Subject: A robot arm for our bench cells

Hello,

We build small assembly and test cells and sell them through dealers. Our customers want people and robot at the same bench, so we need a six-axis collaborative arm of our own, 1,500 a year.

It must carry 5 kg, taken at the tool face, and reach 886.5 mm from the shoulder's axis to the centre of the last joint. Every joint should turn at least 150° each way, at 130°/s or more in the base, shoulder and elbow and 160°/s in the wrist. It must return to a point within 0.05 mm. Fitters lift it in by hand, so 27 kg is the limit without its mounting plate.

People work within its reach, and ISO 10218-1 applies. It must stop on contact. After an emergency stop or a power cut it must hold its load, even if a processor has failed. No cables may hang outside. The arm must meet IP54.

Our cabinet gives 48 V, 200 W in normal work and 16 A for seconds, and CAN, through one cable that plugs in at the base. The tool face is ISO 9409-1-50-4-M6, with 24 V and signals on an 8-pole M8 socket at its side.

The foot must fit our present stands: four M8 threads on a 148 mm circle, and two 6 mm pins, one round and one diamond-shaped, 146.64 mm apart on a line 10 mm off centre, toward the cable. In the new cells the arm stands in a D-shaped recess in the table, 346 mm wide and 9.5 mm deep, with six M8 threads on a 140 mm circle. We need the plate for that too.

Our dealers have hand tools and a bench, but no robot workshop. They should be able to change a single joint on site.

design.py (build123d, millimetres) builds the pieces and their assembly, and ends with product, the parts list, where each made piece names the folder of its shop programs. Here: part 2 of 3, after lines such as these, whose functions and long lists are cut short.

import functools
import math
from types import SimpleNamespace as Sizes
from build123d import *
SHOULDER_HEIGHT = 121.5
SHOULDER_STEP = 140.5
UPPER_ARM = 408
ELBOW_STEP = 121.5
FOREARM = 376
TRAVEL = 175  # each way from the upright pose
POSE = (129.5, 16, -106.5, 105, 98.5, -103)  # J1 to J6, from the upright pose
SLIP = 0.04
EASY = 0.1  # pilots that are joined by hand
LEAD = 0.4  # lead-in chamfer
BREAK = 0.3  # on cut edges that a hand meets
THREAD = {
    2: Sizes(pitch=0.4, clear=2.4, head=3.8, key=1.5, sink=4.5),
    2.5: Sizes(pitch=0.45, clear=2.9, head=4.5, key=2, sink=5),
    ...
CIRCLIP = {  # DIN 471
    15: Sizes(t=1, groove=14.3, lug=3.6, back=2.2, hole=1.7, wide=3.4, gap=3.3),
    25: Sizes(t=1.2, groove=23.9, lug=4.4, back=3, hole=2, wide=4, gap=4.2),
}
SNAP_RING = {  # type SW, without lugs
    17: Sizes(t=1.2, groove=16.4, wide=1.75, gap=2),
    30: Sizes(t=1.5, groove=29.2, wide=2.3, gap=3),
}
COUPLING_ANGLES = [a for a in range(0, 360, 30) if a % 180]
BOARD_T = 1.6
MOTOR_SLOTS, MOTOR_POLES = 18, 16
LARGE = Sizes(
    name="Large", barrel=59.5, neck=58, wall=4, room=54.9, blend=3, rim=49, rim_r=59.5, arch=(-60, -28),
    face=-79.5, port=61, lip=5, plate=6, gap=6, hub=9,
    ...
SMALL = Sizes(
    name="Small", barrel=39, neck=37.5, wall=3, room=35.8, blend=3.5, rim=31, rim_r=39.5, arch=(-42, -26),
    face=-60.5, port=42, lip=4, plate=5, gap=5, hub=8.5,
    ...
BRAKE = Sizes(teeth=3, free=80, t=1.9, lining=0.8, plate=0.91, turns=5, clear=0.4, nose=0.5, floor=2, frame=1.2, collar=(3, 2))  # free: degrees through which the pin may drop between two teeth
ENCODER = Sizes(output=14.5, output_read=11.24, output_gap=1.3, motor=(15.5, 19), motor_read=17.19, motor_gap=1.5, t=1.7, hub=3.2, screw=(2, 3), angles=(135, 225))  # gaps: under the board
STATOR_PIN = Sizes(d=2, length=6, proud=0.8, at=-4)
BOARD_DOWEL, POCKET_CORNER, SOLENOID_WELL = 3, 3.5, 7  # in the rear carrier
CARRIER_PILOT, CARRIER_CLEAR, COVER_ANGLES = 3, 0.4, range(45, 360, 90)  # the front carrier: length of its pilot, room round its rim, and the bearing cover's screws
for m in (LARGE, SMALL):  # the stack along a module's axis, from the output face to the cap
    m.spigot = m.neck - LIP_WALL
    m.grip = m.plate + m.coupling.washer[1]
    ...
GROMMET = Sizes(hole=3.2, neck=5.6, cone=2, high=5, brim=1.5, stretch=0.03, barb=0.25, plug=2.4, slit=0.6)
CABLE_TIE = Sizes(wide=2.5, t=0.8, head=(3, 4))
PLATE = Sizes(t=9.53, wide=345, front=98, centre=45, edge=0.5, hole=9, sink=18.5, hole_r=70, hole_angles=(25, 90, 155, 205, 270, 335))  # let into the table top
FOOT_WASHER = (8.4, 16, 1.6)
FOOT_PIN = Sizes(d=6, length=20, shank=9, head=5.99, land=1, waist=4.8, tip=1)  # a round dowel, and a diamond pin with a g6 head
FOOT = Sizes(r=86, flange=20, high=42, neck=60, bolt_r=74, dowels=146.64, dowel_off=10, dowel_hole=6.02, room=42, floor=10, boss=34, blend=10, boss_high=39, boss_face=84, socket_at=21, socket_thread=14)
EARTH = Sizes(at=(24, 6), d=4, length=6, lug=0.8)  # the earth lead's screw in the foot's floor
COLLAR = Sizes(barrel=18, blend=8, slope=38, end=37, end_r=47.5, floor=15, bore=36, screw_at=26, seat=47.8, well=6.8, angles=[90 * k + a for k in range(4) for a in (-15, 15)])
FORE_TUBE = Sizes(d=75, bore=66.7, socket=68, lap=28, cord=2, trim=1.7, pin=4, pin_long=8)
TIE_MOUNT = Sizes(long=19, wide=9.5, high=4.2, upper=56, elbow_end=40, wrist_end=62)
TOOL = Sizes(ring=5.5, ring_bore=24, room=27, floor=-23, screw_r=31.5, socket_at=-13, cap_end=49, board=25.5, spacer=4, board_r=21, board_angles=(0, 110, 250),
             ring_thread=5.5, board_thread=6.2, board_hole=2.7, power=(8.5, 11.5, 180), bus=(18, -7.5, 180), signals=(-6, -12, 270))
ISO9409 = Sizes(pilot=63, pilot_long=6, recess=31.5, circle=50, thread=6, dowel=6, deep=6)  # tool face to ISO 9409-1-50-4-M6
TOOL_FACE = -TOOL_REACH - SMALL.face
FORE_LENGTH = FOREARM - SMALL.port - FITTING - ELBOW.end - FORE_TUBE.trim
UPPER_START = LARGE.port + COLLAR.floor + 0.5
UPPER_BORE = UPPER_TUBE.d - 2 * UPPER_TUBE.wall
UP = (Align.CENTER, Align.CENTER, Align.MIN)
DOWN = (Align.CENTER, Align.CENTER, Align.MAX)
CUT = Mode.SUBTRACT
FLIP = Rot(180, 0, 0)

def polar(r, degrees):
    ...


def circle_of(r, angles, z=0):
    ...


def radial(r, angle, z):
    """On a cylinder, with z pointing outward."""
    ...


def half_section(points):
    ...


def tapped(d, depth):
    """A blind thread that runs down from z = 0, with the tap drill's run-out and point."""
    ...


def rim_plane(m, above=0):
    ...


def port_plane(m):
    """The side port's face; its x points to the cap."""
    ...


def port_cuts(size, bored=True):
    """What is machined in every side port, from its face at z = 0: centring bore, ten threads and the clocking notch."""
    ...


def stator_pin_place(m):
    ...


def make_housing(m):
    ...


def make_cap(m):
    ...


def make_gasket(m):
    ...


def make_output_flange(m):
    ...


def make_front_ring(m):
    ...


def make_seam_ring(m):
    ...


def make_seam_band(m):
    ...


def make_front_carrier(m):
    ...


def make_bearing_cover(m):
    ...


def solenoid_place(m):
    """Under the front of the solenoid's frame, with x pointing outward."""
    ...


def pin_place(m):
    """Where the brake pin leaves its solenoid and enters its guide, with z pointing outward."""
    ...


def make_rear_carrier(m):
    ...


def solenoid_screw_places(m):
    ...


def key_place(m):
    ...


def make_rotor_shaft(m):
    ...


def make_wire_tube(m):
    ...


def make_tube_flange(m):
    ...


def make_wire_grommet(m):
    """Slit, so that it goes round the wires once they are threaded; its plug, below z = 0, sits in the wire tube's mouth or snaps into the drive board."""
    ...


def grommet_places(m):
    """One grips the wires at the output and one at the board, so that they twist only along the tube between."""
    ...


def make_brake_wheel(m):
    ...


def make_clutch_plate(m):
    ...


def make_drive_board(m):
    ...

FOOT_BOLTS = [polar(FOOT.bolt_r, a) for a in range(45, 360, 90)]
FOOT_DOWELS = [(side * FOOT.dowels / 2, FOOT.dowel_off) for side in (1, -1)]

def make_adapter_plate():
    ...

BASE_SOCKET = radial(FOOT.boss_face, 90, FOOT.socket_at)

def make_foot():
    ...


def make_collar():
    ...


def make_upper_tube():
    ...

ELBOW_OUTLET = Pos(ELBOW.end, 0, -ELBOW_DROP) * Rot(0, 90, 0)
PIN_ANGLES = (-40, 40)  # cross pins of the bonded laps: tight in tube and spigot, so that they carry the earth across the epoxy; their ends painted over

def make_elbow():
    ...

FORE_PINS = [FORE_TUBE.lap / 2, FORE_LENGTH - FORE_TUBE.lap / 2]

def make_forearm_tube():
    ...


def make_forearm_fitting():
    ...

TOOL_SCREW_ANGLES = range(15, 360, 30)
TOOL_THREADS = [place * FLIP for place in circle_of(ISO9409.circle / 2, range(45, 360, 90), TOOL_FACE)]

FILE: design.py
TOOL_DOWEL = Pos(-ISO9409.circle / 2, 0, TOOL_FACE) * FLIP
TOOL_SOCKET = radial(SMALL.neck - 1, 180, TOOL.socket_at)


def tool_ring_profile():
    pilot = TOOL.room - SLIP / 2
    return [(TOOL.ring_bore, -TOOL.ring - 1.5, 0.3), (pilot, -TOOL.ring - 1.5, LEAD), (pilot, -TOOL.ring), (SMALL.neck, -TOOL.ring, 0.3), (SMALL.neck, SMALL.lip, 0.3),
            (SMALL.spigot, SMALL.lip, LEAD), (SMALL.spigot, 0), (TOOL.ring_bore, 0, 0.5)]


def make_tool_ring():
    with BuildPart() as ring:
        revolve(half_section(tool_ring_profile()), Axis.Z)
        add(port_cuts("Small", bored=False), mode=CUT)
        with Locations(*circle_of(TOOL.screw_r, TOOL_SCREW_ANGLES)):
            CounterSinkHole(THREAD[2.5].clear / 2, 2.8, counter_sink_angle=90)
    return ring.part


def tool_body_profile():
    shoulder, recess = TOOL_FACE + ISO9409.pilot_long, ISO9409.recess / 2
    return [(0, TOOL_FACE + ISO9409.deep), (recess, TOOL_FACE + ISO9409.deep), (recess, TOOL_FACE, 0.5), (ISO9409.pilot / 2, TOOL_FACE, 0.5), (ISO9409.pilot / 2, shoulder),
            (SMALL.neck, shoulder, 1), (SMALL.neck, -TOOL.ring, 0.3), (TOOL.room, -TOOL.ring, LEAD), (TOOL.room, TOOL.floor), (0, TOOL.floor)]


def make_tool_body():
    with BuildPart() as body:
        revolve(half_section(tool_body_profile()), Axis.Z)
        with Locations(*TOOL_THREADS):
            add(tapped(ISO9409.thread, ISO9409.deep), mode=CUT)
        with Locations(TOOL_DOWEL):
            Cylinder(ISO9409.dowel / 2, ISO9409.deep, align=DOWN, mode=CUT)
        chamfer([e for e in body.faces().sort_by(Axis.Z)[0].edges() if e.radius < ISO9409.thread], BREAK)
        with Locations(*circle_of(TOOL.screw_r, TOOL_SCREW_ANGLES, -TOOL.ring)):
            add(tapped(2.5, TOOL.ring_thread), mode=CUT)
        with Locations(*circle_of(TOOL.board_r, TOOL.board_angles, TOOL.floor)):
            add(tapped(2.5, TOOL.board_thread), mode=CUT)
        with Locations(TOOL_SOCKET):
            Cylinder(5.5, 2, align=UP, mode=CUT)
            Cylinder(4, 12, align=DOWN, mode=CUT)  # M8 x 0.5
    return body.part


def make_tool_board():
    with BuildPart() as board:
        with BuildSketch():
            Circle(TOOL.board)
            with Locations(*circle_of(TOOL.board_r, TOOL.board_angles)):
                Circle(TOOL.board_hole / 2, mode=CUT)
        extrude(amount=BOARD_T)
    return board.part


# ================================================================ bought units
def make_flexspline(m):
    g, wall = m.gear, 0.016 * m.gear.pitch
    with BuildPart() as hat:  # its fine teeth are a smooth band
        revolve(half_section([(g.pitch - 2 * wall, m.spline + 1.3), (g.pitch - 0.1, m.spline + 1.3), (g.pitch - 0.1, m.inner), (g.pitch - wall, m.inner + 1), (g.pitch - wall, m.front - 1.1, 0.8),
                              (g.brim_r, m.front - 1.1), (g.brim_r, m.brim), (g.r, m.brim), (g.r, m.front, 0.3), (g.brim_r, m.front), (g.brim_r, m.front - 0.6),
                              (g.pitch - 2 * wall, m.front - 0.6, 1)]), Axis.Z)
        with Locations(*circle_of(g.bolt_r, g.angles, m.front)):
            Hole(g.d / 2 + 0.25)
    return hat.part


def make_circular_spline(m):
    g = m.gear
    with BuildPart() as ring:
        revolve(half_section([(g.pilot, m.spline, 0.2), (g.spline_r, m.spline, 0.5), (g.spline_r, m.inner), (g.pitch, m.inner), (g.pitch, m.spline + 1), (g.pilot, m.spline + 1)]), Axis.Z)
        with Locations(*circle_of(g.out_r, g.out_angles, m.inner)):
            Hole(g.d / 2 + 0.25)
    return ring.part


def raceway(m, side, play):
    """The vee in the inner (-1) or outer (1) ring of the crossed roller bearing."""
    z, half = m.brim - m.gear.roller, m.gear.roller / math.sqrt(2) + play
    land = m.gear.race + side * 0.05
    return [(land, z - half), (m.gear.race + side * half, z), (land, z + half)]


def make_output_bearing_outer(m):
    g = m.gear
    with BuildPart() as ring:
        revolve(half_section([(g.race + 0.05, m.outer), *raceway(m, 1, 0.1), (g.race + 0.05, m.brim), (g.r, m.brim, 0.3), (g.r, m.outer, 0.3)]), Axis.Z)
        with Locations(*circle_of(g.bolt_r, g.angles, m.brim)):
            Hole(g.d / 2 + 0.25)
    return ring.part


def make_output_bearing_inner(m):
    g = m.gear
    with BuildPart() as ring:
        revolve(half_section([(g.race - 0.05, m.inner), *raceway(m, -1, -0.3), (g.race - 0.05, m.brim - 0.3), (g.pitch + 1, m.brim - 0.3), (g.pitch + 1, m.inner)]), Axis.Z)
        with Locations(*[p * Rot(0, 45 if k % 2 else -45, 0) for k, p in enumerate(circle_of(g.race, range(5, 360, 10), m.brim - g.roller))]):
            Cylinder(g.roller / 2, g.roller - 0.8)
        with Locations(*circle_of(g.out_r, g.out_angles, m.inner)):
            Cylinder(g.d / 2, 7, align=UP, mode=CUT)
    return ring.part


def make_wave_generator(m):
    g, wide = m.gear, m.gear.spline - 1
    ball, track, bore = 0.14 * g.pitch, 0.82 * g.pitch, m.shaft.end / 2
    with BuildPart() as cam:  # the cam is oval by a few tenths, and drawn round
        revolve(half_section([(bore, m.cam), (track - 0.4 * ball, m.cam), (track - 0.4 * ball, m.cam + wide / 2), (track + 0.4 * ball, m.cam + wide / 2), (track + 0.4 * ball, m.cam),
                              (0.962 * g.pitch, m.cam), (0.962 * g.pitch, m.cam + wide), (bore + 4, m.cam + wide), (bore + 4, m.cam + g.cam), (bore, m.cam + g.cam, 0.3)]), Axis.Z)
        with Locations((0, 0, m.cam + wide / 2 - 0.1)):
            with PolarLocations(track, 23, start_angle=8):
                Sphere(ball / 2, rotation=(0, 90, 0))
        with Locations(key_place(m)):
            Box(2 * g.cam, m.shaft.key[0] + 0.02, m.shaft.key[0] + 0.2, align=UP, mode=CUT)
    return cam.part


def stator_slots(m):
    inner, outer = m.motor.gap_r + 1.5, m.motor.r - m.motor.rim - 0.8
    with BuildSketch(Plane.XY.offset(m.motor.at)) as slots:
        with PolarLocations((inner + outer) / 2, MOTOR_SLOTS):
            Rectangle(outer - inner, 0.2 * m.motor.gap_r)
    return slots.sketch


def make_stator(m):
    with BuildPart() as stack:
        revolve(half_section([(m.motor.gap_r, m.motor.at), (m.motor.r, m.motor.at), (m.motor.r, m.stator_top, 0.3), (m.motor.gap_r, m.stator_top)]), Axis.Z)
        with BuildSketch(Plane.XY.offset(m.motor.at)):
            with PolarLocations(m.motor.gap_r, MOTOR_SLOTS):
                Rectangle(4, 1.2)
            with Locations((m.motor.r, 0)):  # keyway
                Rectangle(2 * STATOR_PIN.proud + 0.4, STATOR_PIN.d + EASY)
        extrude(amount=m.motor.stack, mode=CUT)
        extrude(stator_slots(m), amount=m.motor.stack, mode=CUT)
    return stack.part


def make_windings(m):
    outer, inner, tall = m.motor.r - m.motor.rim - 0.3, m.motor.gap_r + 1.3, m.motor.turns
    with BuildPart() as windings:
        extrude(stator_slots(m), amount=m.motor.stack)
        for z, way in ((m.motor.at, -1), (m.stator_top, 1)):
            revolve(half_section([(inner, z), (outer, z), (outer, z + way * tall, 1), (inner, z + way * tall, 1)]), Axis.Z)
            with Locations((0, 0, z + way * tall)):
                with PolarLocations((outer + inner) / 2, MOTOR_SLOTS):
                    Box(outer - inner + 2, 0.9, tall * 1.5, mode=CUT)
    return windings.part


def make_hall_board(m):
    with BuildPart() as board:
        with BuildSketch(Plane.XY.offset(m.stator_top + m.motor.turns)):
            Circle(m.motor.r - m.motor.rim - 0.3)
            Circle(m.motor.gap_r + 0.4, mode=CUT)
        extrude(amount=1.2)
    return board.part


def make_magnet_rotor(m):
    outer = m.motor.gap_r - 0.6
    with BuildPart() as rotor:
        with BuildSketch(Plane.XY.offset(m.motor.at - 2)):
            Circle(outer)
            Circle(m.motor.bore, mode=CUT)
            with PolarLocations(outer, MOTOR_POLES):
                Rectangle(outer - m.motor.bore, 0.5, mode=CUT)
        extrude(amount=m.motor.stack + 4)
    return rotor.part


def hub_screws(m, ring):
    """The set screws of the motor's or the output's encoder ring, at the outside of its hub."""
    d, z = (m.shaft.end, m.motor_hub) if ring == "motor" else (m.tube.end, m.output_hub)
    return [radial(d / 2 - 0.01 + ENCODER.screw[1], a, z + ENCODER.hub / 2) for a in ENCODER.angles]


def make_motor_encoder(m):
    (inner, outer), (d, length) = ENCODER.motor, ENCODER.screw
    bore, face = m.shaft.end / 2 + 0.005, m.board_at - ENCODER.motor_gap
    with BuildPart() as ring:
        revolve(half_section([(bore, m.motor_hub, 0.2), (bore + length, m.motor_hub), (bore + length, m.tail - 0.4), (outer, m.tail - 0.4), (outer, face), (inner, face),
                              (inner, m.tail + 0.7), (bore, m.tail + 0.7)]), Axis.Z)
        with Locations(*hub_screws(m, "motor")):
            Cylinder(d / 2, 2 * length + 1, mode=CUT)
        with Locations(*hub_screws(m, "output")):  # a key reaches the inner ring's screws through these
            Cylinder(d / 2, outer, align=UP, mode=CUT)
    return ring.part


def make_output_encoder(m):
    (d, length), bore, back = ENCODER.screw, m.tube.end / 2 + 0.005, m.track - ENCODER.t
    with BuildPart() as ring:
        revolve(half_section([(bore, m.output_hub, 0.2), (bore + length, m.output_hub), (bore + length, back), (ENCODER.output, back), (ENCODER.output, m.track), (bore, m.track)]), Axis.Z)
        with Locations(*hub_screws(m, "output")):
            Cylinder(d / 2, 2 * length + 1, mode=CUT)
    return ring.part


def make_solenoid(m):
    s = m.solenoid
    with BuildPart() as frame:
        Box(s.long, s.wide, s.high, align=(Align.MIN, Align.CENTER, Align.MIN))
        with Locations((s.long / 2, 0, s.high / 2)):
            Box(s.long - 2 * BRAKE.frame, s.wide, s.high - 2 * BRAKE.frame, mode=CUT)
        with Locations(*s.holes):  # threads in drawn collars, beside the coil
            Cylinder(BRAKE.collar[0] / 2, BRAKE.collar[1], align=UP)
            Cylinder(1, BRAKE.collar[1], align=UP, mode=CUT)
        with Locations(radial(0, 0, s.high / 2)):
            Cylinder(s.coil / 2, s.long, align=UP)
            Cylinder(s.pin / 2 + 0.15, s.core, align=UP, mode=CUT)  # wider than the guide, so that no blow reaches the frame
            Cylinder(s.spring[1] / 2 + 0.1, s.core + s.spring[2], align=UP, mode=CUT)
            Cylinder(0.9, s.long, align=UP, mode=CUT)
    return frame.part


def make_brake_pin(m):
    s = m.solenoid
    tip, clip = -m.brake.guide[1] - BRAKE.nose, s.long + s.stroke
    with BuildPart() as pin:  # drawn pulled in
        revolve(half_section([(0, tip), ((s.pin - SLIP) / 2, tip, 0.1), ((s.pin - SLIP) / 2, s.core), (0.75, s.core), (0.75, clip), (2, clip), (2, clip + 0.6), (0, clip + 0.6)]), Axis.Z)
    return pin.part


def make_pin_guide(m):
    (d, length), bore = m.brake.guide, m.solenoid.pin / 2
    with BuildPart() as bush:
        revolve(half_section([(bore, -length), (d / 2, -length, 0.3), (d / 2, 0), (bore, 0, 0.3)]), Axis.Z)
    return bush.part


def make_clutch_lining(m):
    return make_sleeve(m.shaft.end + 0.3, m.brake.plates, BRAKE.lining)


def make_clutch_spring(m):
    d, t, high = m.brake.spring
    rise = (high - t / 2) / BRAKE.turns
    with BuildPart() as spring:  # wound from one strip, and drawn as rings that stand crest on crest
        for k in range(BRAKE.turns):
            with Locations(Pos(0, 0, k * rise) * Rot(0, 0, 60 * k)):
                add(make_wave_washer(m.shaft.end + 0.5 + 0.2 * (k % 2), d - 0.2 * (k % 2), t, rise + t / 2))
    return spring.part


def make_sleeve(bore, d, length):
    with BuildPart() as sleeve:
        Cylinder(d / 2, length, align=UP)
        Hole(bore / 2)
    return sleeve.part


def ball_track(bore, d, wide, play=0):
    """Where a ball bearing's inner ring meets its balls."""
    r, deep = bore / 2 + 0.16 * (d - bore) + play, 0.06 * (d - bore)
    return [(r, 0.28 * wide), (r - deep, 0.4 * wide), (r - deep, 0.6 * wide), (r, 0.72 * wide)]


def make_inner_ring(bore, d, wide):
    track = ball_track(bore, d, wide)
    with BuildPart() as ring:
        revolve(half_section([(bore / 2, 0), (track[0][0], 0), *track, (track[0][0], wide), (bore / 2, wide)]), Axis.Z)
    return ring.part


def make_outer_ring(bore, d, wide):
    track, land = ball_track(bore, d, wide, 0.03), d / 2 - 0.18 * (d - bore)
    with BuildPart() as ring:  # with its balls, between sunk shields
        revolve(half_section([(track[0][0], 0.3), (land, 0.3), (land, 0), (d / 2, 0, 0.25), (d / 2, wide, 0.25), (land, wide), (land, wide - 0.3), (track[0][0], wide - 0.3), *track[::-1]]), Axis.Z)
    return ring.part


def make_lip_seal(shaft, d, wide):
    r, room = shaft / 2, (d - shaft) / 2
    with BuildPart() as seal:
        shape = [(0.3, 0), (0.9, 0), (1, 0.1), (1, 1), (0.7, 1), (0.7, 0.3), (0.45, 0.3), (0.35, 0.9), (0.2, 0.9), (0, 0.7), (0, 0.55), (0.2, 0.25)]
        revolve(half_section([(r + a * room, b * wide) for a, b in shape]), Axis.Z)
    return seal.part


def make_wave_washer(bore, d, t, high, waves=3):
    wave = (high - t) / 2
    rims = [Edge.make_spline([(*polar(r, a), wave + wave * math.cos(math.radians(waves * a))) for a in range(0, 360, 10)], periodic=True) for r in (bore / 2, d / 2)]
    with BuildPart() as washer:
        extrude(Face.make_surface_from_curves(*rims), amount=t, dir=(0, 0, 1))
    return washer.part


def make_circlip(shaft):
    c = CIRCLIP[shaft]
    inner, across = c.groove / 2, (c.gap + c.wide) / 2
    with BuildPart() as ring:
        with BuildSketch():
            with Locations((0, 0.2 * c.back)):
                Circle(inner + 0.8 * c.back)
            with Locations((-across, -0.6 * inner), (across, -0.6 * inner)):
                Rectangle(c.wide, inner + c.lug, align=(Align.CENTER, Align.MAX))
            Circle(inner + c.lug, mode=Mode.INTERSECT)
            Circle(inner, mode=CUT)
            Rectangle(c.gap, inner + 2 * c.lug, align=(Align.CENTER, Align.MAX), mode=CUT)
            down = math.sqrt((inner + c.lug - c.hole) ** 2 - across**2)
            with Locations((-across, -down), (across, -down)):
                Circle(c.hole / 2, mode=CUT)
        extrude(amount=c.t)
    return ring.part


def make_snap_ring(shaft):
    s = SNAP_RING[shaft]
    with BuildPart() as ring:
        add(make_sleeve(s.groove, s.groove + 2 * s.wide, s.t))
        Box(s.gap, shaft, s.t, align=(Align.CENTER, Align.MAX, Align.MIN), mode=CUT)
    return ring.part


def make_key(m):
    with BuildPart() as key:
        with BuildSketch():
            SlotOverall(m.shaft.key[1], m.shaft.key[0])
        extrude(amount=m.shaft.key[0])
    return key.part


def make_standoff(m, length):
    d = m.posts.d
    with BuildPart() as standoff:
        with BuildSketch():
            RegularPolygon(THREAD[d].flats / 2, 6, major_radius=False, rotation=30)
        extrude(amount=length)
        Cylinder(d / 2, m.posts.stud, align=DOWN)
        with Locations((0, 0, length)):
            Cylinder(d / 2, m.posts.socket, align=DOWN, mode=CUT)
    return standoff.part


def shank(d, length):
    return [(0, -length), (d / 2, -length, 0.1 * d)]


@functools.cache
def make_socket_screw(d, length):
    with BuildPart() as screw:
        revolve(half_section([*shank(d, length), (d / 2, 0), (THREAD[d].head / 2, 0), (THREAD[d].head / 2, d, 0.08 * d), (0, d)]), Axis.Z)
        with BuildSketch(Plane.XY.offset(d)):
            RegularPolygon(THREAD[d].key / 2, 6, major_radius=False)
        extrude(amount=-0.55 * d, mode=CUT)
    return screw.part


def make_coupling_screw(m):
    d, (washer, t) = m.coupling.d, m.coupling.washer
    with BuildPart() as screw:  # its captive washer passes a keyhole's eye, and bridges its slot
        with BuildSketch():
            RegularPolygon(THREAD[d].flats / 2, 6, major_radius=False)
        extrude(amount=THREAD[d].hex_high)
        revolve(half_section([*shank(d, m.coupling.length), (d / 2, -t), (washer / 2, -t), (washer / 2, 0), (0, 0)]), Axis.Z)
    return screw.part


def make_set_screw(d, length):
    with BuildPart() as screw:
        revolve(half_section([(0, -length), (d / 2, -length, 0.25 * d), (d / 2, 0), (0, 0)]), Axis.Z)
        with BuildSketch():
            RegularPolygon(0.225 * d, 6, major_radius=False)
        extrude(amount=-0.6 * d, mode=CUT)
    return screw.part


@functools.cache
def make_countersunk_screw(d, length):
    with BuildPart() as screw:
        revolve(half_section([*shank(d, length), (d / 2, -0.62 * d), (1.12 * d, 0), (0, 0)]), Axis.Z)
        with BuildSketch():
            RegularPolygon(0.32 * d, 6, major_radius=False)
        extrude(amount=-0.44 * d, mode=CUT)
    return screw.part


def make_dowel(d, length):
    with BuildPart() as dowel:
        Cylinder(d / 2, length, align=UP)
        chamfer(dowel.edges().filter_by(GeomType.CIRCLE), 0.3)
    return dowel.part


def make_diamond_pin():
    """Its two lands stand across the line to the round dowel: it clocks the foot, and lets the holes' distance differ by 0.09 each way."""
    p = FOOT_PIN
    with BuildPart() as pin:
        revolve(half_section([(0, 0), (p.d / 2, 0, 0.3), (p.d / 2, p.shank), (p.head / 2, p.shank), (p.head / 2, p.length, p.tip), (0, p.length)]), Axis.Z)
        with BuildSketch(Plane.XY.offset(p.shank)):
            flanks = [(p.land / 2, -p.d / 2), (p.waist / 2, 0), (p.land / 2, p.d / 2)]
            Circle(p.d)
            Polygon(*flanks, *[(-x, -y) for x, y in flanks], align=None, mode=CUT)
        extrude(amount=p.length, mode=CUT)
    return pin.part


def make_trim_ring():
    with BuildPart() as ring:
        Torus((FORE_TUBE.d - FORE_TUBE.cord) / 2, FORE_TUBE.cord / 2)
    return ring.part


def make_tie_mount(bore):
    with BuildPart() as mount:  # its foam pad follows the tube's wall
        with Locations((bore / 2 - TIE_MOUNT.high, 0, 0)):
            Box(TIE_MOUNT.high + 1, TIE_MOUNT.wide, TIE_MOUNT.long, align=(Align.MIN, Align.CENTER, Align.CENTER))
            with Locations((1.7, 0, 0)):
                Box(1.4, TIE_MOUNT.wide, 4, mode=CUT)
        Cylinder(bore / 2, TIE_MOUNT.long, rotation=(0, 0, 180), mode=Mode.INTERSECT)
    return mount.part


def make_cable_tie():
    r = GROMMET.neck / 2 - 0.1
    with BuildPart() as tie:  # drawn tight, its tail cut off
        with BuildSketch():
            Circle(r + CABLE_TIE.t)
            with Locations((r, 0)):
                RectangleRounded(*CABLE_TIE.head, 0.5, align=(Align.MIN, Align.CENTER))
            Circle(r, mode=CUT)
        extrude(amount=CABLE_TIE.wide)
    return tie.part


def make_base_socket():
    with BuildPart() as socket:
        revolve(half_section([(0, -10), (10, -10, 0.8), (10, 0), (13, 0), (13, 6), (17, 6, 1), (17, 16, 1), (11, 16), (11, 7), (0, 7)]), Axis.Z)
        with Locations((0, 0, 6)):
            with PolarLocations(17.8, 12):  # flutes of the coupling ring
                Cylinder(1.8, 10, align=UP, mode=CUT)
            with PolarLocations(5, 5):  # contacts
                Cylinder(1.2, 8, align=UP)
    return socket.part


def make_tool_socket():
    with BuildPart() as socket:  # M8 circular connector, IEC 61076-2-104
        revolve(half_section([(0, -8), (4, -8, 0.3), (4, 0), (5, 0), (5, 2), (4, 2), (4, 9, 0.3), (3, 9), (3, 4), (0, 4)]), Axis.Z)
        with Locations((0, 0, 4), *circle_of(1.9, [k * 360 / 7 for k in range(7)], 4)):
            Cylinder(0.3, 4, align=UP)
    return socket.part


def make_socket_cap():
    top = TOOL.cap_end - SMALL.neck + 1
    with BuildPart() as cap:
        revolve(half_section([(4, 2), (5, 2), (5, top, 0.6), (0, top), (0, 10), (4, 10)]), Axis.Z)
        with Locations((0, 0, 3)):
            with PolarLocations(5.1, 24):  # knurl
                Box(0.5, 0.5, top, rotation=(0, 0, 45), align=UP, mode=CUT)
    return cap.part


# ================================================================ the chain
MODULES = {"Large": LARGE, "Small": SMALL}
SIZE = [LARGE] * 3 + [SMALL] * 3


def port_of(module, m):
    return module * port_plane(m).location


def on_output(output, m):
    """The module whose side port is screwed to this output flange."""
    return output * Pos(0, 0, m.face) * port_plane(m).location.inverse()


BASE = Pos(0, 0, PLATE.t)
OUT1 = BASE * Pos(0, 0, SHOULDER_HEIGHT) * Rot(0, 0, 90)
J1 = OUT1 * Rot(0, 0, POSE[0])
OUT2 = port_of(J1, LARGE) * Pos(0, 0, SHOULDER_STEP - LARGE.port)
J2 = OUT2 * Rot(0, 0, POSE[1])
J3 = J2 * Pos(UPPER_ARM, 0, 0) * Rot(0, 0, 180)
OUT3 = J3 * Rot(0, 0, 180 + POSE[2])
ELBOW_AT = OUT3 * Pos(0, 0, LARGE.face)
J4 = OUT3 * Pos(FOREARM, 0, -ELBOW_STEP) * Rot(0, 180, 0)
OUT4 = J4 * Rot(0, 0, POSE[3])
J5 = on_output(OUT4, SMALL)
OUT5 = J5 * Rot(0, 0, POSE[4])
J6 = on_output(OUT5, SMALL)
OUT6 = J6 * Rot(0, 0, POSE[5])
TOOL_AT = OUT6 * Pos(0, 0, SMALL.face)
HOUSINGS, OUTPUTS = [J1, J2, J3, J4, J5, J6], [OUT1, OUT2, OUT3, OUT4, OUT5, OUT6]
COLLARS = [port_of(J2, LARGE), port_of(J3, LARGE)]
FITTING_AT = port_of(J4, SMALL)
FORE_AT = ELBOW_AT * ELBOW_OUTLET * Pos(0, 0, FORE_TUBE.trim)
UPPER_TIES = [place * Pos(0, 0, UPPER_START - LARGE.port + TIE_MOUNT.upper) for place in COLLARS]
FORE_TIES = [FORE_AT * Pos(0, 0, z) for z in (TIE_MOUNT.elbow_end, FORE_LENGTH - TIE_MOUNT.wrist_end)]
LARGE.housings, LARGE.outputs, SMALL.housings, SMALL.outputs = HOUSINGS[:3], OUTPUTS[:3], HOUSINGS[3:], OUTPUTS[3:]
LARGE.seams = [out * Pos(0, 0, LARGE.face) for out in LARGE.outputs] + COLLARS
SMALL.seams = [out * Pos(0, 0, SMALL.face) for out in SMALL.outputs] + [FITTING_AT]


def ring_of(places, r, angles, z, turn=Pos()):
    return [place * spot * turn for place in places for spot in circle_of(r, angles, z)]


def at(places, *heights, turn=Pos()):
    return [place * Pos(0, 0, z) * turn for place in places for z in heights]


def copies_of(piece, places):
    return [place * piece for place in places]


if __name__ == "__main__":
    L, S = LARGE, SMALL
    assembly = Compound(children=[
        Pos() * make_adapter_plate(),  # Adapter plate-1
        BASE * make_foot(),  # Foot-1
        Pos(*FOOT_DOWELS[0]) * make_dowel(FOOT_PIN.d, FOOT_PIN.length),  # Foot dowel-1
        Pos(*FOOT_DOWELS[1]) * make_diamond_pin(),  # Foot diamond pin-1
        *copies_of(make_sleeve(*FOOT_WASHER), [BASE * Pos(*spot, FOOT.flange) for spot in FOOT_BOLTS]),  # Foot washer
        *copies_of(make_socket_screw(8, 30), [BASE * Pos(*spot, FOOT.flange + FOOT_WASHER[2]) for spot in FOOT_BOLTS]),  # Foot bolt
        BASE * BASE_SOCKET * make_base_socket(),  # Base socket-1
        BASE * Pos(*EARTH.at, FOOT.floor + EARTH.lug) * make_socket_screw(EARTH.d, EARTH.length),  # Earth screw-1
        *copies_of(make_housing(L), L.housings),  # Large housing
        *copies_of(make_cap(L), L.housings),  # Large cap
        *copies_of(make_gasket(L), [place * rim_plane(L).location for place in L.housings]),  # Large cap gasket
        *copies_of(make_socket_screw(L.posts.d, L.posts.screw), ring_of(L.housings, L.posts.r, L.posts.angles, L.post_top + L.cap.seat)),  # Large cap screw
        *copies_of(make_stator(L), L.housings),  # Large stator
        *copies_of(make_windings(L), L.housings),  # Large windings
        *copies_of(make_hall_board(L), L.housings),  # Large Hall board
        *copies_of(make_magnet_rotor(L), L.housings),  # Large magnet rotor
        *copies_of(make_rotor_shaft(L), L.housings),  # Large rotor shaft
        *copies_of(make_inner_ring(*L.bearing), at(L.housings, L.front_bearing, L.rear_bearing)),  # Large shaft bearing inner
        *copies_of(make_outer_ring(*L.bearing), at(L.housings, L.front_bearing, L.rear_bearing)),  # Large shaft bearing outer
        *copies_of(make_wave_washer(*L.preload), at(L.housings, L.rear_bearing + L.bearing[2])),  # Large preload washer
        *copies_of(make_snap_ring(L.shaft.journal), at(L.housings, L.snap_ring)),  # Large snap ring
        *copies_of(make_front_carrier(L), L.housings),  # Large front carrier
        *copies_of(make_bearing_cover(L), L.housings),  # Large bearing cover
        *copies_of(make_countersunk_screw(L.cover.screw, L.cover.length), ring_of(L.housings, L.cover.screw_r, COVER_ANGLES, L.cover_top)),  # Large cover screw
        *copies_of(make_lip_seal(*L.seals.motor), at(L.housings, L.motor_seal + L.seals.motor[2], turn=FLIP)),  # Large motor seal
        *copies_of(make_rear_carrier(L), L.housings),  # Large rear carrier
        *copies_of(make_socket_screw(L.rear.screw, L.rear.length), ring_of(L.housings, L.rear.screw_r, L.rear.angles, L.top)),  # Large carrier screw
        *copies_of(make_key(L), [place * key_place(L) for place in L.housings]),  # Large cam key
        *copies_of(make_wave_generator(L), L.housings),  # Large wave generator
        *copies_of(make_flexspline(L), L.housings),  # Large flexspline
        *copies_of(make_circular_spline(L), L.outputs),  # Large circular spline
        *copies_of(make_output_bearing_outer(L), L.housings),  # Large output bearing outer
        *copies_of(make_output_bearing_inner(L), L.outputs),  # Large output bearing inner
        *copies_of(make_circlip(L.shaft.end), at(L.housings, L.cam - CIRCLIP[L.shaft.end].t, L.wheel_clip)),  # Large shaft circlip
        *copies_of(make_front_ring(L), L.housings),  # Large front ring
        *copies_of(make_lip_seal(*L.seals.output), at(L.housings, L.ring + 1.2)),  # Large output seal
        *copies_of(make_socket_screw(L.gear.d, L.gear.length), ring_of(L.housings, L.gear.bolt_r, L.gear.angles, L.ring + L.sunk, FLIP)),  # Large reducer screw
        *copies_of(make_output_flange(L), L.outputs),  # Large output flange
        *copies_of(make_lip_seal(*L.seals.nose), at(L.outputs, L.nose_seal)),  # Large nose seal
        *copies_of(make_socket_screw(L.gear.d, L.gear.out_length), ring_of(L.outputs, L.gear.out_r, L.gear.out_angles, L.face + L.sunk, FLIP)),  # Large flange screw
        *copies_of(make_wire_tube(L), L.outputs),  # Large wire tube
        *copies_of(make_tube_flange(L), L.outputs),  # Large tube flange
        *copies_of(make_countersunk_screw(L.tube.screw, L.tube.length), ring_of(L.outputs, L.tube.screw_r, range(0, 360, 90), L.tube_face, FLIP)),  # Large tube screw
        *copies_of(make_inner_ring(*L.tube.bearing), at(L.outputs, L.tail - L.tube.bearing[2])),  # Large tube bearing inner
        *copies_of(make_outer_ring(*L.tube.bearing), at(L.housings, L.tail - L.tube.bearing[2])),  # Large tube bearing outer
        *copies_of(make_wire_grommet(L), grommet_places(L)),  # Large wire grommet
        *copies_of(make_clutch_spring(L), at(L.housings, L.spring)),  # Large clutch spring
        *copies_of(make_clutch_plate(L), at(L.housings, *L.plates)),  # Large clutch plate
        *copies_of(make_clutch_lining(L), at(L.housings, *L.linings)),  # Large friction washer
        *copies_of(make_brake_wheel(L), at(L.housings, L.wheel, turn=Rot(0, 0, L.brake.at))),  # Large brake wheel
        *copies_of(make_solenoid(L), [place * solenoid_place(L) for place in L.housings]),  # Large brake solenoid
        *copies_of(make_brake_pin(L), [place * pin_place(L) for place in L.housings]),  # Large brake pin
        *copies_of(make_sleeve(*L.solenoid.spring), [place * pin_place(L) * Pos(0, 0, L.solenoid.core) for place in L.housings]),  # Large brake spring
        *copies_of(make_pin_guide(L), [place * pin_place(L) for place in L.housings]),  # Large pin guide
        *copies_of(make_dowel(BOARD_DOWEL, L.dowels.length), ring_of(L.housings, L.dowels.r, L.dowels.angles, L.deck)),  # Large board dowel
        *copies_of(make_motor_encoder(L), L.housings),  # Large motor encoder ring
        *copies_of(make_output_encoder(L), L.housings),  # Large output encoder ring
        *copies_of(make_standoff(L, L.posts.lower), ring_of(L.housings, L.posts.r, L.posts.angles, L.top)),  # Large board spacer
        *copies_of(make_drive_board(L), at(L.housings, L.board_at)),  # Large drive board
        *copies_of(make_standoff(L, L.posts.upper), ring_of(L.housings, L.posts.r, L.posts.angles, L.board_at + BOARD_T)),  # Large cap post
        *copies_of(make_coupling_screw(L), ring_of(L.seams, L.coupling.r, COUPLING_ANGLES, L.grip)),  # Large coupling screw
        *copies_of(make_socket_screw(L.coupling.clock, 8), [place * radial(L.neck, 0, L.coupling.clock_at) for place in L.seams]),  # Large clocking screw
        *copies_of(make_seam_ring(L), at(L.seams, L.lip)),  # Large seam ring
        *copies_of(make_seam_band(L), at(L.seams, L.lip)),  # Large seam band
        *copies_of(make_housing(S), S.housings),  # Small housing
        *copies_of(make_cap(S), S.housings),  # Small cap
        *copies_of(make_gasket(S), [place * rim_plane(S).location for place in S.housings]),  # Small cap gasket
        *copies_of(make_socket_screw(S.posts.d, S.posts.screw), ring_of(S.housings, S.posts.r, S.posts.angles, S.post_top + S.cap.seat)),  # Small cap screw
        *copies_of(make_stator(S), S.housings),  # Small stator
        *copies_of(make_windings(S), S.housings),  # Small windings
        *copies_of(make_hall_board(S), S.housings),  # Small Hall board
        *copies_of(make_magnet_rotor(S), S.housings),  # Small magnet rotor
        *copies_of(make_rotor_shaft(S), S.housings),  # Small rotor shaft
        *copies_of(make_inner_ring(*S.bearing), at(S.housings, S.front_bearing, S.rear_bearing)),  # Small shaft bearing inner
        *copies_of(make_outer_ring(*S.bearing), at(S.housings, S.front_bearing, S.rear_bearing)),  # Small shaft bearing outer
        *copies_of(make_wave_washer(*S.preload), at(S.housings, S.rear_bearing + S.bearing[2])),  # Small preload washer
        *copies_of(make_snap_ring(S.shaft.journal), at(S.housings, S.snap_ring)),  # Small snap ring
        *copies_of(make_front_carrier(S), S.housings),  # Small front carrier
        *copies_of(make_bearing_cover(S), S.housings),  # Small bearing cover
        *copies_of(make_countersunk_screw(S.cover.screw, S.cover.length), ring_of(S.housings, S.cover.screw_r, COVER_ANGLES, S.cover_top)),  # Small cover screw
        *copies_of(make_lip_seal(*S.seals.motor), at(S.housings, S.motor_seal + S.seals.motor[2], turn=FLIP)),  # Small motor seal
        *copies_of(make_rear_carrier(S), S.housings),  # Small rear carrier
        *copies_of(make_socket_screw(S.rear.screw, S.rear.length), ring_of(S.housings, S.rear.screw_r, S.rear.angles, S.top)),  # Small carrier screw
        *copies_of(make_key(S), [place * key_place(S) for place in S.housings]),  # Small cam key
        *copies_of(make_wave_generator(S), S.housings),  # Small wave generator
        *copies_of(make_flexspline(S), S.housings),  # Small flexspline
        *copies_of(make_circular_spline(S), S.outputs),  # Small circular spline
        *copies_of(make_output_bearing_outer(S), S.housings),  # Small output bearing outer
        *copies_of(make_output_bearing_inner(S), S.outputs),  # Small output bearing inner
        *copies_of(make_circlip(S.shaft.end), at(S.housings, S.cam - CIRCLIP[S.shaft.end].t, S.wheel_clip)),  # Small shaft circlip
        *copies_of(make_front_ring(S), S.housings),  # Small front ring
        *copies_of(make_lip_seal(*S.seals.output), at(S.housings, S.ring + 1.2)),  # Small output seal

        *copies_of(make_socket_screw(S.gear.d, S.gear.length), ring_of(S.housings, S.gear.bolt_r, S.gear.angles, S.ring + S.sunk, FLIP)),  # Small reducer screw
        *copies_of(make_output_flange(S), S.outputs),  # Small output flange
        *copies_of(make_lip_seal(*S.seals.nose), at(S.outputs, S.nose_seal)),  # Small nose seal
        *copies_of(make_socket_screw(S.gear.d, S.gear.out_length), ring_of(S.outputs, S.gear.out_r, S.gear.out_angles, S.face + S.sunk, FLIP)),  # Small flange screw
        *copies_of(make_wire_tube(S), S.outputs),  # Small wire tube
        *copies_of(make_tube_flange(S), S.outputs),  # Small tube flange
        *copies_of(make_countersunk_screw(S.tube.screw, S.tube.length), ring_of(S.outputs, S.tube.screw_r, range(0, 360, 90), S.tube_face, FLIP)),  # Small tube screw
        *copies_of(make_inner_ring(*S.tube.bearing), at(S.outputs, S.tail - S.tube.bearing[2])),  # Small tube bearing inner
        *copies_of(make_outer_ring(*S.tube.bearing), at(S.housings, S.tail - S.tube.bearing[2])),  # Small tube bearing outer
        *copies_of(make_wire_grommet(S), grommet_places(S)),  # Small wire grommet
        *copies_of(make_clutch_spring(S), at(S.housings, S.spring)),  # Small clutch spring
        *copies_of(make_clutch_plate(S), at(S.housings, *S.plates)),  # Small clutch plate
        *copies_of(make_clutch_lining(S), at(S.housings, *S.linings)),  # Small friction washer
        *copies_of(make_brake_wheel(S), at(S.housings, S.wheel, turn=Rot(0, 0, S.brake.at))),  # Small brake wheel
        *copies_of(make_solenoid(S), [place * solenoid_place(S) for place in S.housings]),  # Small brake solenoid
        *copies_of(make_brake_pin(S), [place * pin_place(S) for place in S.housings]),  # Small brake pin
        *copies_of(make_sleeve(*S.solenoid.spring), [place * pin_place(S) * Pos(0, 0, S.solenoid.core) for place in S.housings]),  # Small brake spring
        *copies_of(make_pin_guide(S), [place * pin_place(S) for place in S.housings]),  # Small pin guide
        *copies_of(make_dowel(BOARD_DOWEL, S.dowels.length), ring_of(S.housings, S.dowels.r, S.dowels.angles, S.deck)),  # Small board dowel
        *copies_of(make_motor_encoder(S), S.housings),  # Small motor encoder ring
        *copies_of(make_output_encoder(S), S.housings),  # Small output encoder ring
        *copies_of(make_standoff(S, S.posts.lower), ring_of(S.housings, S.posts.r, S.posts.angles, S.top)),  # Small board spacer
        *copies_of(make_drive_board(S), at(S.housings, S.board_at)),  # Small drive board
        *copies_of(make_standoff(S, S.posts.upper), ring_of(S.housings, S.posts.r, S.posts.angles, S.board_at + BOARD_T)),  # Small cap post
        *copies_of(make_coupling_screw(S), ring_of(S.seams, S.coupling.r, COUPLING_ANGLES, S.grip)),  # Small coupling screw
        *copies_of(make_socket_screw(S.coupling.clock, 8), [place * radial(S.neck, 0, S.coupling.clock_at) for place in S.seams]),  # Small clocking screw
        *copies_of(make_seam_ring(S), at(S.seams, S.lip)),  # Small seam ring
        *copies_of(make_seam_band(S), at(S.seams, S.lip)),  # Small seam band
        *copies_of(make_countersunk_screw(2, 4), [place * spot for place, m in zip(HOUSINGS, SIZE) for spot in solenoid_screw_places(m)]),  # Solenoid screw
        *copies_of(make_dowel(STATOR_PIN.d, STATOR_PIN.length), [place * stator_pin_place(m) for place, m in zip(HOUSINGS, SIZE)]),  # Stator pin
        *copies_of(make_set_screw(*ENCODER.screw), [place * spot for place, m in zip(HOUSINGS, SIZE) for spot in hub_screws(m, "motor") + hub_screws(m, "output")]),  # Encoder set screw
        *copies_of(make_cable_tie(), at(grommet_places(L) + grommet_places(S), GROMMET.cone + 0.2)),  # Grommet tie
        *copies_of(make_collar(), COLLARS),  # Collar
        COLLARS[0] * Pos(0, 0, UPPER_START - L.port) * make_upper_tube(),  # Upper arm tube-1
        *copies_of(make_countersunk_screw(3, 8), [place * radial(COLLAR.seat, a, COLLAR.screw_at) for place in COLLARS for a in COLLAR.angles]),  # Collar screw
        *copies_of(make_tie_mount(UPPER_BORE), UPPER_TIES),  # Upper arm tie mount
        *copies_of(make_tie_mount(FORE_TUBE.bore), FORE_TIES),  # Forearm tie mount
        ELBOW_AT * make_elbow(),  # Elbow-1
        FORE_AT * Pos(0, 0, -FORE_TUBE.trim / 2) * make_trim_ring(),  # Forearm O-ring-1
        FORE_AT * make_forearm_tube(),  # Forearm tube-1
        FITTING_AT * make_forearm_fitting(),  # Forearm fitting-1
        *copies_of(make_dowel(FORE_TUBE.pin, FORE_TUBE.pin_long), [FORE_AT * radial(FORE_TUBE.d / 2 - FORE_TUBE.pin_long, a, z) for z in FORE_PINS for a in PIN_ANGLES]),  # Forearm pin
        TOOL_AT * make_tool_ring(),  # Tool ring-1
        TOOL_AT * make_tool_body(),  # Tool body-1
        *copies_of(make_countersunk_screw(2.5, 10), ring_of([TOOL_AT], TOOL.screw_r, TOOL_SCREW_ANGLES, 0)),  # Tool ring screw
        *copies_of(make_sleeve(2.7, 5, TOOL.spacer), ring_of([TOOL_AT], TOOL.board_r, TOOL.board_angles, TOOL.floor)),  # Tool board spacer
        TOOL_AT * Pos(0, 0, TOOL.floor + TOOL.spacer) * make_tool_board(),  # Tool board-1
        *copies_of(make_socket_screw(2.5, 10), ring_of([TOOL_AT], TOOL.board_r, TOOL.board_angles, TOOL.floor + TOOL.spacer + BOARD_T)),  # Tool board screw
        TOOL_AT * TOOL_SOCKET * make_tool_socket(),  # Tool socket-1
        TOOL_AT * TOOL_SOCKET * make_socket_cap(),  # Socket cap-1
    ])

    # ------------------------------------------------------------ pieces
    ORANGE, BLACK, ANODISED = "#ea5414 paint", "#232325 paint", "#232325 anodised"
    WROUGHT, DIE_CAST = "aluminium 6061-T6", "aluminium A380"

    def made(name, material, finish, **more):
        return {name: {"folder": name.lower().replace(" ", "_"), "material": material, "finish": finish, **more}}

    def bought(name, what, material=None, finish=None, grams=None, **more):
        return {name: {"bought": what, **{k: v for k, v in (("material", material), ("finish", finish), ("grams", grams)) if v}, **more}}

    def thread(male, d, start, end, pitch=None):
        return {"male": male, "d": d, "pitch": pitch or THREAD[d].pitch, "from": list(start), "to": list(end)}

    def module_pieces(m):
        n, g, big, snap = m.name, m.gear, m is LARGE, SNAP_RING[m.shaft.journal]
        pick = lambda large, small: large if big else small
        motor = pick("frameless arm motor kit with Hall board, stator 70 with keyway, stack 25, bore 40, 1.7 N m, 0.15 N m per A, for 48 V, back-EMF 13 V per 1000 rpm",
                     "frameless wrist motor kit with Hall board, stator 50 with keyway, stack 14, bore 26, 0.42 N m, 0.15 N m per A, for 48 V, back-EMF 13 V per 1000 rpm")
        reducer = (f"strain wave reducer, high-torque hat unit {g.size} with crossed roller bearing and rigid hollow cam, {g.ratio} to 1, "
                   + pick("87 N m rated at 2000 rpm, 140 mean, 217 peak, 395 momentary", "10 N m rated at 2000 rpm, 14 mean, 36 peak, 70 momentary"))
        solenoid = ("spring-extended locking solenoid 12 V, frame {long} x {wide} x {high}, hardened pin {pin}, stroke {stroke}, 0.1 shim against remanence, ".format(**vars(m.solenoid))
                    + pick("spring 0.6 N thrown and 1 N pulled, holds at 1 W, pulls in with 1.5 N at 10 W for 0.1 s", "spring 0.35 N thrown and 0.67 N pulled, holds at 1 W, pulls in with 1 N at 10 W for 0.1 s"))
        hub = lambda ring: [thread(False, ENCODER.screw[0], place.position, (place * Pos(0, 0, -ENCODER.screw[1])).position) for place in hub_screws(m, ring)]
        shaft_bearing, tube_bearing = pick("ball bearing 6806-2Z C3, 30 x 42 x 7", "ball bearing 6803-2Z C3, 17 x 26 x 5"), pick("ball bearing 6702-2Z, 15 x 21 x 4", "ball bearing MR128-2Z, 8 x 12 x 3.5")
        socket = lambda name, d, length: bought(f"{n} {name}", f"ISO4762 M{d}x{length}", finish="blackened steel")
        seal = lambda name, size, grams: bought(f"{n} {name}", "rotary shaft seal {} x {} x {}, slim, nbr".format(*size), "rubber NBR", "black rubber", grams)
        circlip = lambda name, d: bought(f"{n} {name}", f"shaft circlip DIN 471 {d} x {CIRCLIP[d].t}, groove {CIRCLIP[d].groove} x {CIRCLIP[d].t + 0.1:.1f}", "spring steel", "blackened steel", flexible=True)
        standoff = lambda name, length: bought(
            f"{n} {name}", f"male-female hexagon standoff M{m.posts.d} x {length} + {m.posts.stud}, {THREAD[m.posts.d].flats} across flats, brass", "brass", "nickel",
            threads=[thread(True, m.posts.d, (0, 0, 0), (0, 0, -m.posts.stud)), thread(False, m.posts.d, (0, 0, length), (0, 0, length - m.posts.socket))])
        return [
            made(f"{n} housing", DIE_CAST, ORANGE), made(f"{n} cap", DIE_CAST, BLACK), made(f"{n} cap gasket", "foam", "black rubber"),
            made(f"{n} rotor shaft", "steel C45", "bright steel"), made(f"{n} front carrier", WROUGHT, "aluminium"), made(f"{n} rear carrier", WROUGHT, "aluminium"),
            made(f"{n} bearing cover", WROUGHT, "aluminium"), made(f"{n} front ring", WROUGHT, ANODISED), made(f"{n} output flange", "aluminium 7075-T6", ANODISED),
            made(f"{n} wire tube", "stainless steel 304", "stainless steel"), made(f"{n} tube flange", WROUGHT, "aluminium"), made(f"{n} clutch plate", "stainless steel 430", "stainless steel"),
            made(f"{n} brake wheel", "wear steel 450 HB", "blackened steel"), made(f"{n} drive board", "FR4", "green"), made(f"{n} wire grommet", "rubber NBR", "black rubber"),
            made(f"{n} seam ring", "acetal (POM)", "black plastic", flexible=True), made(f"{n} seam band", "rubber NBR", "black rubber"),
            bought(f"{n} stator", motor, "laminated silicon steel", "steel", pick(161, 69)), bought(f"{n} windings", motor, "copper, potted", "copper", pick(110, 43)),
            bought(f"{n} Hall board", motor, "glass-epoxy board", "green", pick(3, 2)), bought(f"{n} magnet rotor", motor, "steel ring with neodymium magnets", "nickel", pick(113, 49)),
            bought(f"{n} wave generator", reducer, "bearing steel", "bright steel", pick(160, 35)), bought(f"{n} flexspline", reducer, "alloy steel", "bright steel", pick(120, 40)),
            bought(f"{n} circular spline", reducer, "ductile iron", "blackened steel", pick(180, 45)), bought(f"{n} output bearing outer", reducer, "bearing steel", "grey steel", pick(480, 160)),
            bought(f"{n} output bearing inner", reducer, "bearing steel", "bright steel", pick(400, 130),
                   threads=[thread(False, g.d, (*polar(g.out_r, a), m.inner), (*polar(g.out_r, a), m.inner + 7)) for a in g.out_angles]),
            bought(f"{n} shaft bearing inner", shaft_bearing, "bearing steel", "ground steel", pick(10, 3)), bought(f"{n} shaft bearing outer", shaft_bearing, "bearing steel", "ground steel", pick(15, 5)),
            bought(f"{n} tube bearing inner", tube_bearing, "bearing steel", "ground steel", pick(1.4, 0.4)), bought(f"{n} tube bearing outer", tube_bearing, "bearing steel", "ground steel", pick(2.2, 0.6)),
            bought(f"{n} preload washer", pick("wave spring washer 41.6 x 35 x 0.5, for 42 mm bore, free height 3.2, 75 N at 2", "wave spring washer 25.6 x 21.4 x 0.3, for 26 mm bore, free height 2.3, 33 N at 1.4"), "spring steel", "bright steel", flexible=True),
            bought(f"{n} clutch spring", pick("crest-to-crest wave spring 25.5 x 33, five turns, for 25 mm shaft, free height 11, 140 N at 6", "crest-to-crest wave spring 15.5 x 19.5, five turns, for 15 mm shaft, free height 9, 35 N at 4.5"),
                   "spring steel", "bright steel", flexible=True),
            bought(f"{n} friction washer", f"friction washer {m.shaft.end + 0.3} x {m.brake.plates} x {BRAKE.lining}, dry torque limiter lining, friction 0.3 to 0.4", "resin-bonded fibre", "brown plastic", pick(0.6, 0.25)),
            bought(f"{n} brake solenoid", solenoid, "zinc steel", "zinc steel", pick(20, 9), threads=[thread(False, 2, (*hole, 0), (*hole, BRAKE.collar[1])) for hole in m.solenoid.holes]),
            bought(f"{n} brake pin", solenoid, "hardened steel", "steel", pick(3, 2.1)), bought(f"{n} brake spring", solenoid, "spring steel", "steel", 0.02, flexible=True),
            bought(f"{n} pin guide", "press-fit guide bush {} x {} x {}, hardened and ground".format(m.solenoid.pin, *m.brake.guide), "hardened steel", "ground steel"),
            bought(f"{n} board dowel", f"ISO2338 {BOARD_DOWEL}x{m.dowels.length}"),
            bought(f"{n} cam key", "parallel key DIN6885 A {0} x {0} x {1}, steel C45".format(*m.shaft.key), "steel C45", "bright steel"),
            bought(f"{n} motor encoder ring", f"axial magnetic encoder ring 38 x 31, 45 pairs of 1.2 mm poles, for AS5306, on a hub of bore {m.shaft.end}", "aluminium with bonded ferrite", "dark grey plastic", 9, threads=hub("motor")),
            bought(f"{n} output encoder ring", f"axial magnetic nonius encoder ring 29, tracks of 32 and 31 pairs of 1.28 mm poles, absolute, for iC-MU, on a hub of bore {m.tube.end}", "steel with bonded ferrite", "dark grey plastic", 9,
                   threads=hub("output")),
            seal("output seal", m.seals.output, pick(6, 2.5)), seal("motor seal", m.seals.motor, pick(2.4, 1)), seal("nose seal", m.seals.nose, pick(2, 0.6)),
            bought(f"{n} snap ring", f"shaft snap ring SW {m.shaft.journal} x {snap.t}, without lugs, groove {snap.groove} x {snap.t + 0.1:.1f}", "spring steel", "blackened steel", flexible=True),
            circlip("shaft circlip", m.shaft.end), standoff("board spacer", m.posts.lower), standoff("cap post", m.posts.upper),
            bought(f"{n} cap screw", f"sealing socket cap screw M{m.posts.d} x {m.posts.screw}, seal captive under the head", "alloy steel", "blackened steel", pick(1.5, 0.7),
                   threads=[thread(True, m.posts.d, (0, 0, 0), (0, 0, -m.posts.screw))]),
            socket("carrier screw", m.rear.screw, m.rear.length), socket("reducer screw", g.d, g.length),
            socket("flange screw", g.d, g.out_length), socket("clocking screw", m.coupling.clock, 8),
            bought(f"{n} tube screw", f"ISO10642 M{m.tube.screw}x{m.tube.length}", finish="stainless steel"), bought(f"{n} cover screw", f"ISO10642 M{m.cover.screw}x{m.cover.length}", finish="stainless steel"),
            bought(f"{n} coupling screw", "hexagon head screw with captive washer, ISO 10644 M{} x {} 8.8 S, washer {} x {}".format(m.coupling.d, m.coupling.length, *m.coupling.washer), "alloy steel", "blackened steel", pick(3.7, 1),
                   threads=[thread(True, m.coupling.d, (0, 0, -2 * m.coupling.washer[1]), (0, 0, -m.coupling.length))]),
        ]

    pieces = {name: entry for piece in [
        made("Adapter plate", "mild steel S235", "#151515 paint"), made("Foot", WROUGHT, ANODISED), made("Collar", "aluminium 7075-T6", ANODISED), made("Upper arm tube", WROUGHT, ORANGE),
        made("Elbow", "aluminium A356", ORANGE), made("Forearm tube", WROUGHT, ORANGE), made("Forearm fitting", WROUGHT, ANODISED),
        made("Tool ring", WROUGHT, ANODISED), made("Tool body", WROUGHT, ANODISED), made("Tool board", "FR4", "green"),
        *module_pieces(LARGE), *module_pieces(SMALL),
        bought("Foot dowel", "ISO2338 6x20"), bought("Foot washer", "ISO7089 M8", finish="blackened steel"), bought("Foot bolt", "ISO4762 M8x30", finish="blackened steel"),
        bought("Foot diamond pin", f"straight diamond locating pin {FOOT_PIN.d} x {FOOT_PIN.length}, shank m6, head g6, hardened and ground", "hardened steel", "steel", 3.5),
        bought("Collar screw", "ISO10642 M3x8", finish="stainless steel"),
        bought("Base socket", "circular panel connector, M20 x 1.5 body, 4 contacts and earth, with leads, 60 V 25 A, IP65", "zinc die casting", "black", 60, threads=[thread(True, 20, (0, 0, 0), (0, 0, -10), 1.5)]),
        bought("Earth screw", f"ISO4762 M{EARTH.d}x{EARTH.length}", finish="zinc steel"), bought("Solenoid screw", "ISO10642 M2x4"), bought("Stator pin", f"ISO2338 {STATOR_PIN.d}x{STATOR_PIN.length}"),
        bought("Encoder set screw", "ISO4026 M{}x{}".format(*ENCODER.screw)), bought("Grommet tie", f"cable tie {CABLE_TIE.wide} x 100, nylon", "PA6", "white plastic", 0.1, flexible=True),
        *[bought(f"{link} tie mount", "adhesive cable tie mount 19 x 9.5, nylon, foam backed", "PA6", "white plastic") for link in ("Upper arm", "Forearm")],
        bought("Forearm O-ring", "ORING 71x2", finish="black rubber"), bought("Forearm pin", "ISO2338 4x8", finish=ORANGE),
        bought("Tool ring screw", "ISO10642 M2.5x10", finish="stainless steel"), bought("Tool board screw", "ISO4762 M2.5x10"),
        bought("Tool board spacer", f"round spacer M2.5 x {TOOL.spacer}, bore 2.7, outside 5, nylon", "PA6", "white plastic"),
        bought("Tool socket", "circular connector M8 A, 8 pins, panel, front mount, with leads, 30 V, 1.5 A", "brass", "nickel", 5,
               threads=[thread(True, 8, (0, 0, 0), (0, 0, -8), 0.5), thread(True, 8, (0, 0, 2), (0, 0, 9), 1)]),
        bought("Socket cap", "knurled sealing cap M8 x 1", "aluminium", "aluminium", 1.2, threads=[thread(False, 8, (0, 0, 2), (0, 0, 10), 1)]),
    ] for name, entry in piece.items()}

    # ------------------------------------------------------------ bodies and joints
    AXES = ["base", "shoulder", "elbow", "wrist 1", "wrist 2", "wrist 3"]
    LINKS = ["foot", "shoulder link", "upper arm", "forearm", "wrist 1 link", "wrist 2 link", "tool end"]
    HOUSED = [LINKS[k] for k in (1, 2, 2, 3, 4, 5)]  # the first two modules stand on their outputs
    DRIVEN = [LINKS[k] for k in (0, 1, 3, 4, 5, 6)]
    SEAMS = [(LARGE, 0, "foot"), (LARGE, 1, "shoulder link"), (LARGE, 3, "upper arm"), (LARGE, 4, "upper arm"), (LARGE, 2, "forearm"),
             (SMALL, 3, "forearm"), (SMALL, 0, "wrist 1 link"), (SMALL, 1, "wrist 2 link"), (SMALL, 2, "tool end")]

    def point(place, x=0, y=0, z=0):
        return [round(v, 4) for v in (place * Pos(x, y, z)).position]

    def way(place, x=0, y=0, z=0):
        return [round(v, 7) for v in ((place * Pos(x, y, z)).position - place.position).normalized()]

    def numbered(piece, count, group=0):
        return [f"{piece}-{group * count + i + 1}" for i in range(count)]

    def own(k, *names):
        """The copies of these pieces in module k."""
        m = SIZE[k]
        posts = len(m.posts.angles)
        counts = {"cap screw": posts, "board spacer": posts, "cap post": posts, "carrier screw": len(m.rear.angles), "reducer screw": m.gear.bolts, "flange screw": len(m.gear.out_angles),
                  "tube screw": 4, "cover screw": len(COVER_ANGLES), "shaft bearing inner": 2, "shaft bearing outer": 2, "shaft circlip": 2, "clutch plate": 2, "friction washer": 2, "board dowel": 2, "wire grommet": 2}
        return [copy for name in names for copy in numbered(f"{m.name} {name}", counts.get(name, 1), k % 3)]

    bodies, foot_pins = {link: [] for link in LINKS}, ["Foot dowel-1", "Foot diamond pin-1"]
    bodies["foot"] += ["Adapter plate-1", "Foot-1", "Base socket-1", "Earth screw-1", *foot_pins, *numbered("Foot washer", 4), *numbered("Foot bolt", 4)]
    bodies["upper arm"] += ["Upper arm tube-1", *numbered("Collar", 2), *numbered("Collar screw", 16), *numbered("Upper arm tie mount", 2)]
    bodies["forearm"] += ["Elbow-1", "Forearm O-ring-1", "Forearm tube-1", "Forearm fitting-1", *numbered("Forearm pin", 4), *numbered("Forearm tie mount", 2)]
    bodies["tool end"] += ["Tool ring-1", "Tool body-1", "Tool board-1", "Tool socket-1", "Socket cap-1", *numbered("Tool ring screw", 12), *numbered("Tool board spacer", 3), *numbered("Tool board screw", 3)]
    joins = [*[[pin, "Adapter plate-1", "press"] for pin in foot_pins], *[["Upper arm tube-1", collar, "glue"] for collar in numbered("Collar", 2)],
             ["Forearm tube-1", "Elbow-1", "glue"], ["Forearm tube-1", "Forearm fitting-1", "glue"], *[[pin, "Forearm tube-1", "press"] for pin in numbered("Forearm pin", 4)],
             *[[pin, spigot, "press"] for i, spigot in enumerate(("Elbow-1", "Forearm fitting-1")) for pin in numbered("Forearm pin", 2, i)],
             *[[mount, f"{link} tube-1", "glue"] for link in ("Upper arm", "Forearm") for mount in numbered(f"{link} tie mount", 2)]]
    for m, i, link in SEAMS:
        bodies[link] += [*numbered(f"{m.name} coupling screw", 10, i), *[f"{m.name} {name}-{i + 1}" for name in ("clocking screw", "seam ring", "seam band")]]
        flanges = numbered(f"{m.name} output flange", 3) + (numbered("Collar", 2) if m is LARGE else ["Forearm fitting-1"])
        joins.append([f"{m.name} seam ring-{i + 1}", flanges[i], "clamp"])

    # No axis has a hard stop: the controller limits the travel, and keeps the links clear of the table and of each other.
    # A drive's rated torque is what it holds and lifts without end: it lies within its reducer's mean torque, and at 70 % efficiency takes 1.5 N m of the motor (wrist: 0.2).
    # Held level with the payload the shoulder bears 104 N m; at that load and a mean 1000 rpm its reducer lasts as long as at 87 N m and 2000 rpm.
    # A brake is drawn released. To release it the drive first unloads the pin; 10 W then give 840 ampere-turns, which pull with 1.5 N at full stroke (1 N when hot)
    # against the spring's 0.6 N (wrist: 550 ampere-turns, 1 and 0.65 N against 0.35).
    # Without current its spring throws the pin fully between two teeth in 3.6 ms (wrist: 3.3), within the 5 ms that a gap takes to pass at full speed.
    # The wheel then slips between its linings at 1.45 N m, 175 at the joint (wrist: 0.22 and 22); 0.2 of wear or tolerance takes 4 % off that. Each module is tested for 140 to 215 (wrist: 17 to 28).
    joints, couples, drives, springs, stops = [], [], [], [], []
    for k, (axis, m, place) in enumerate(zip(AXES, SIZE, HOUSINGS)):
        joints.append({"name": axis, "type": "hinge", "on": LINKS[k], "moves": LINKS[k + 1], "at": point(place), "axis": way(place, z=1), "range": [-TRAVEL - POSE[k], TRAVEL - POSE[k]]})
        rated, peak, speed = (125, 207, 130) if m is LARGE else (14, 34, 160)
        drives.append({"joint": axis, "by": own(k, "stator", "magnet rotor"), "rated": rated, "peak": peak, "speed": speed, "brake": True})
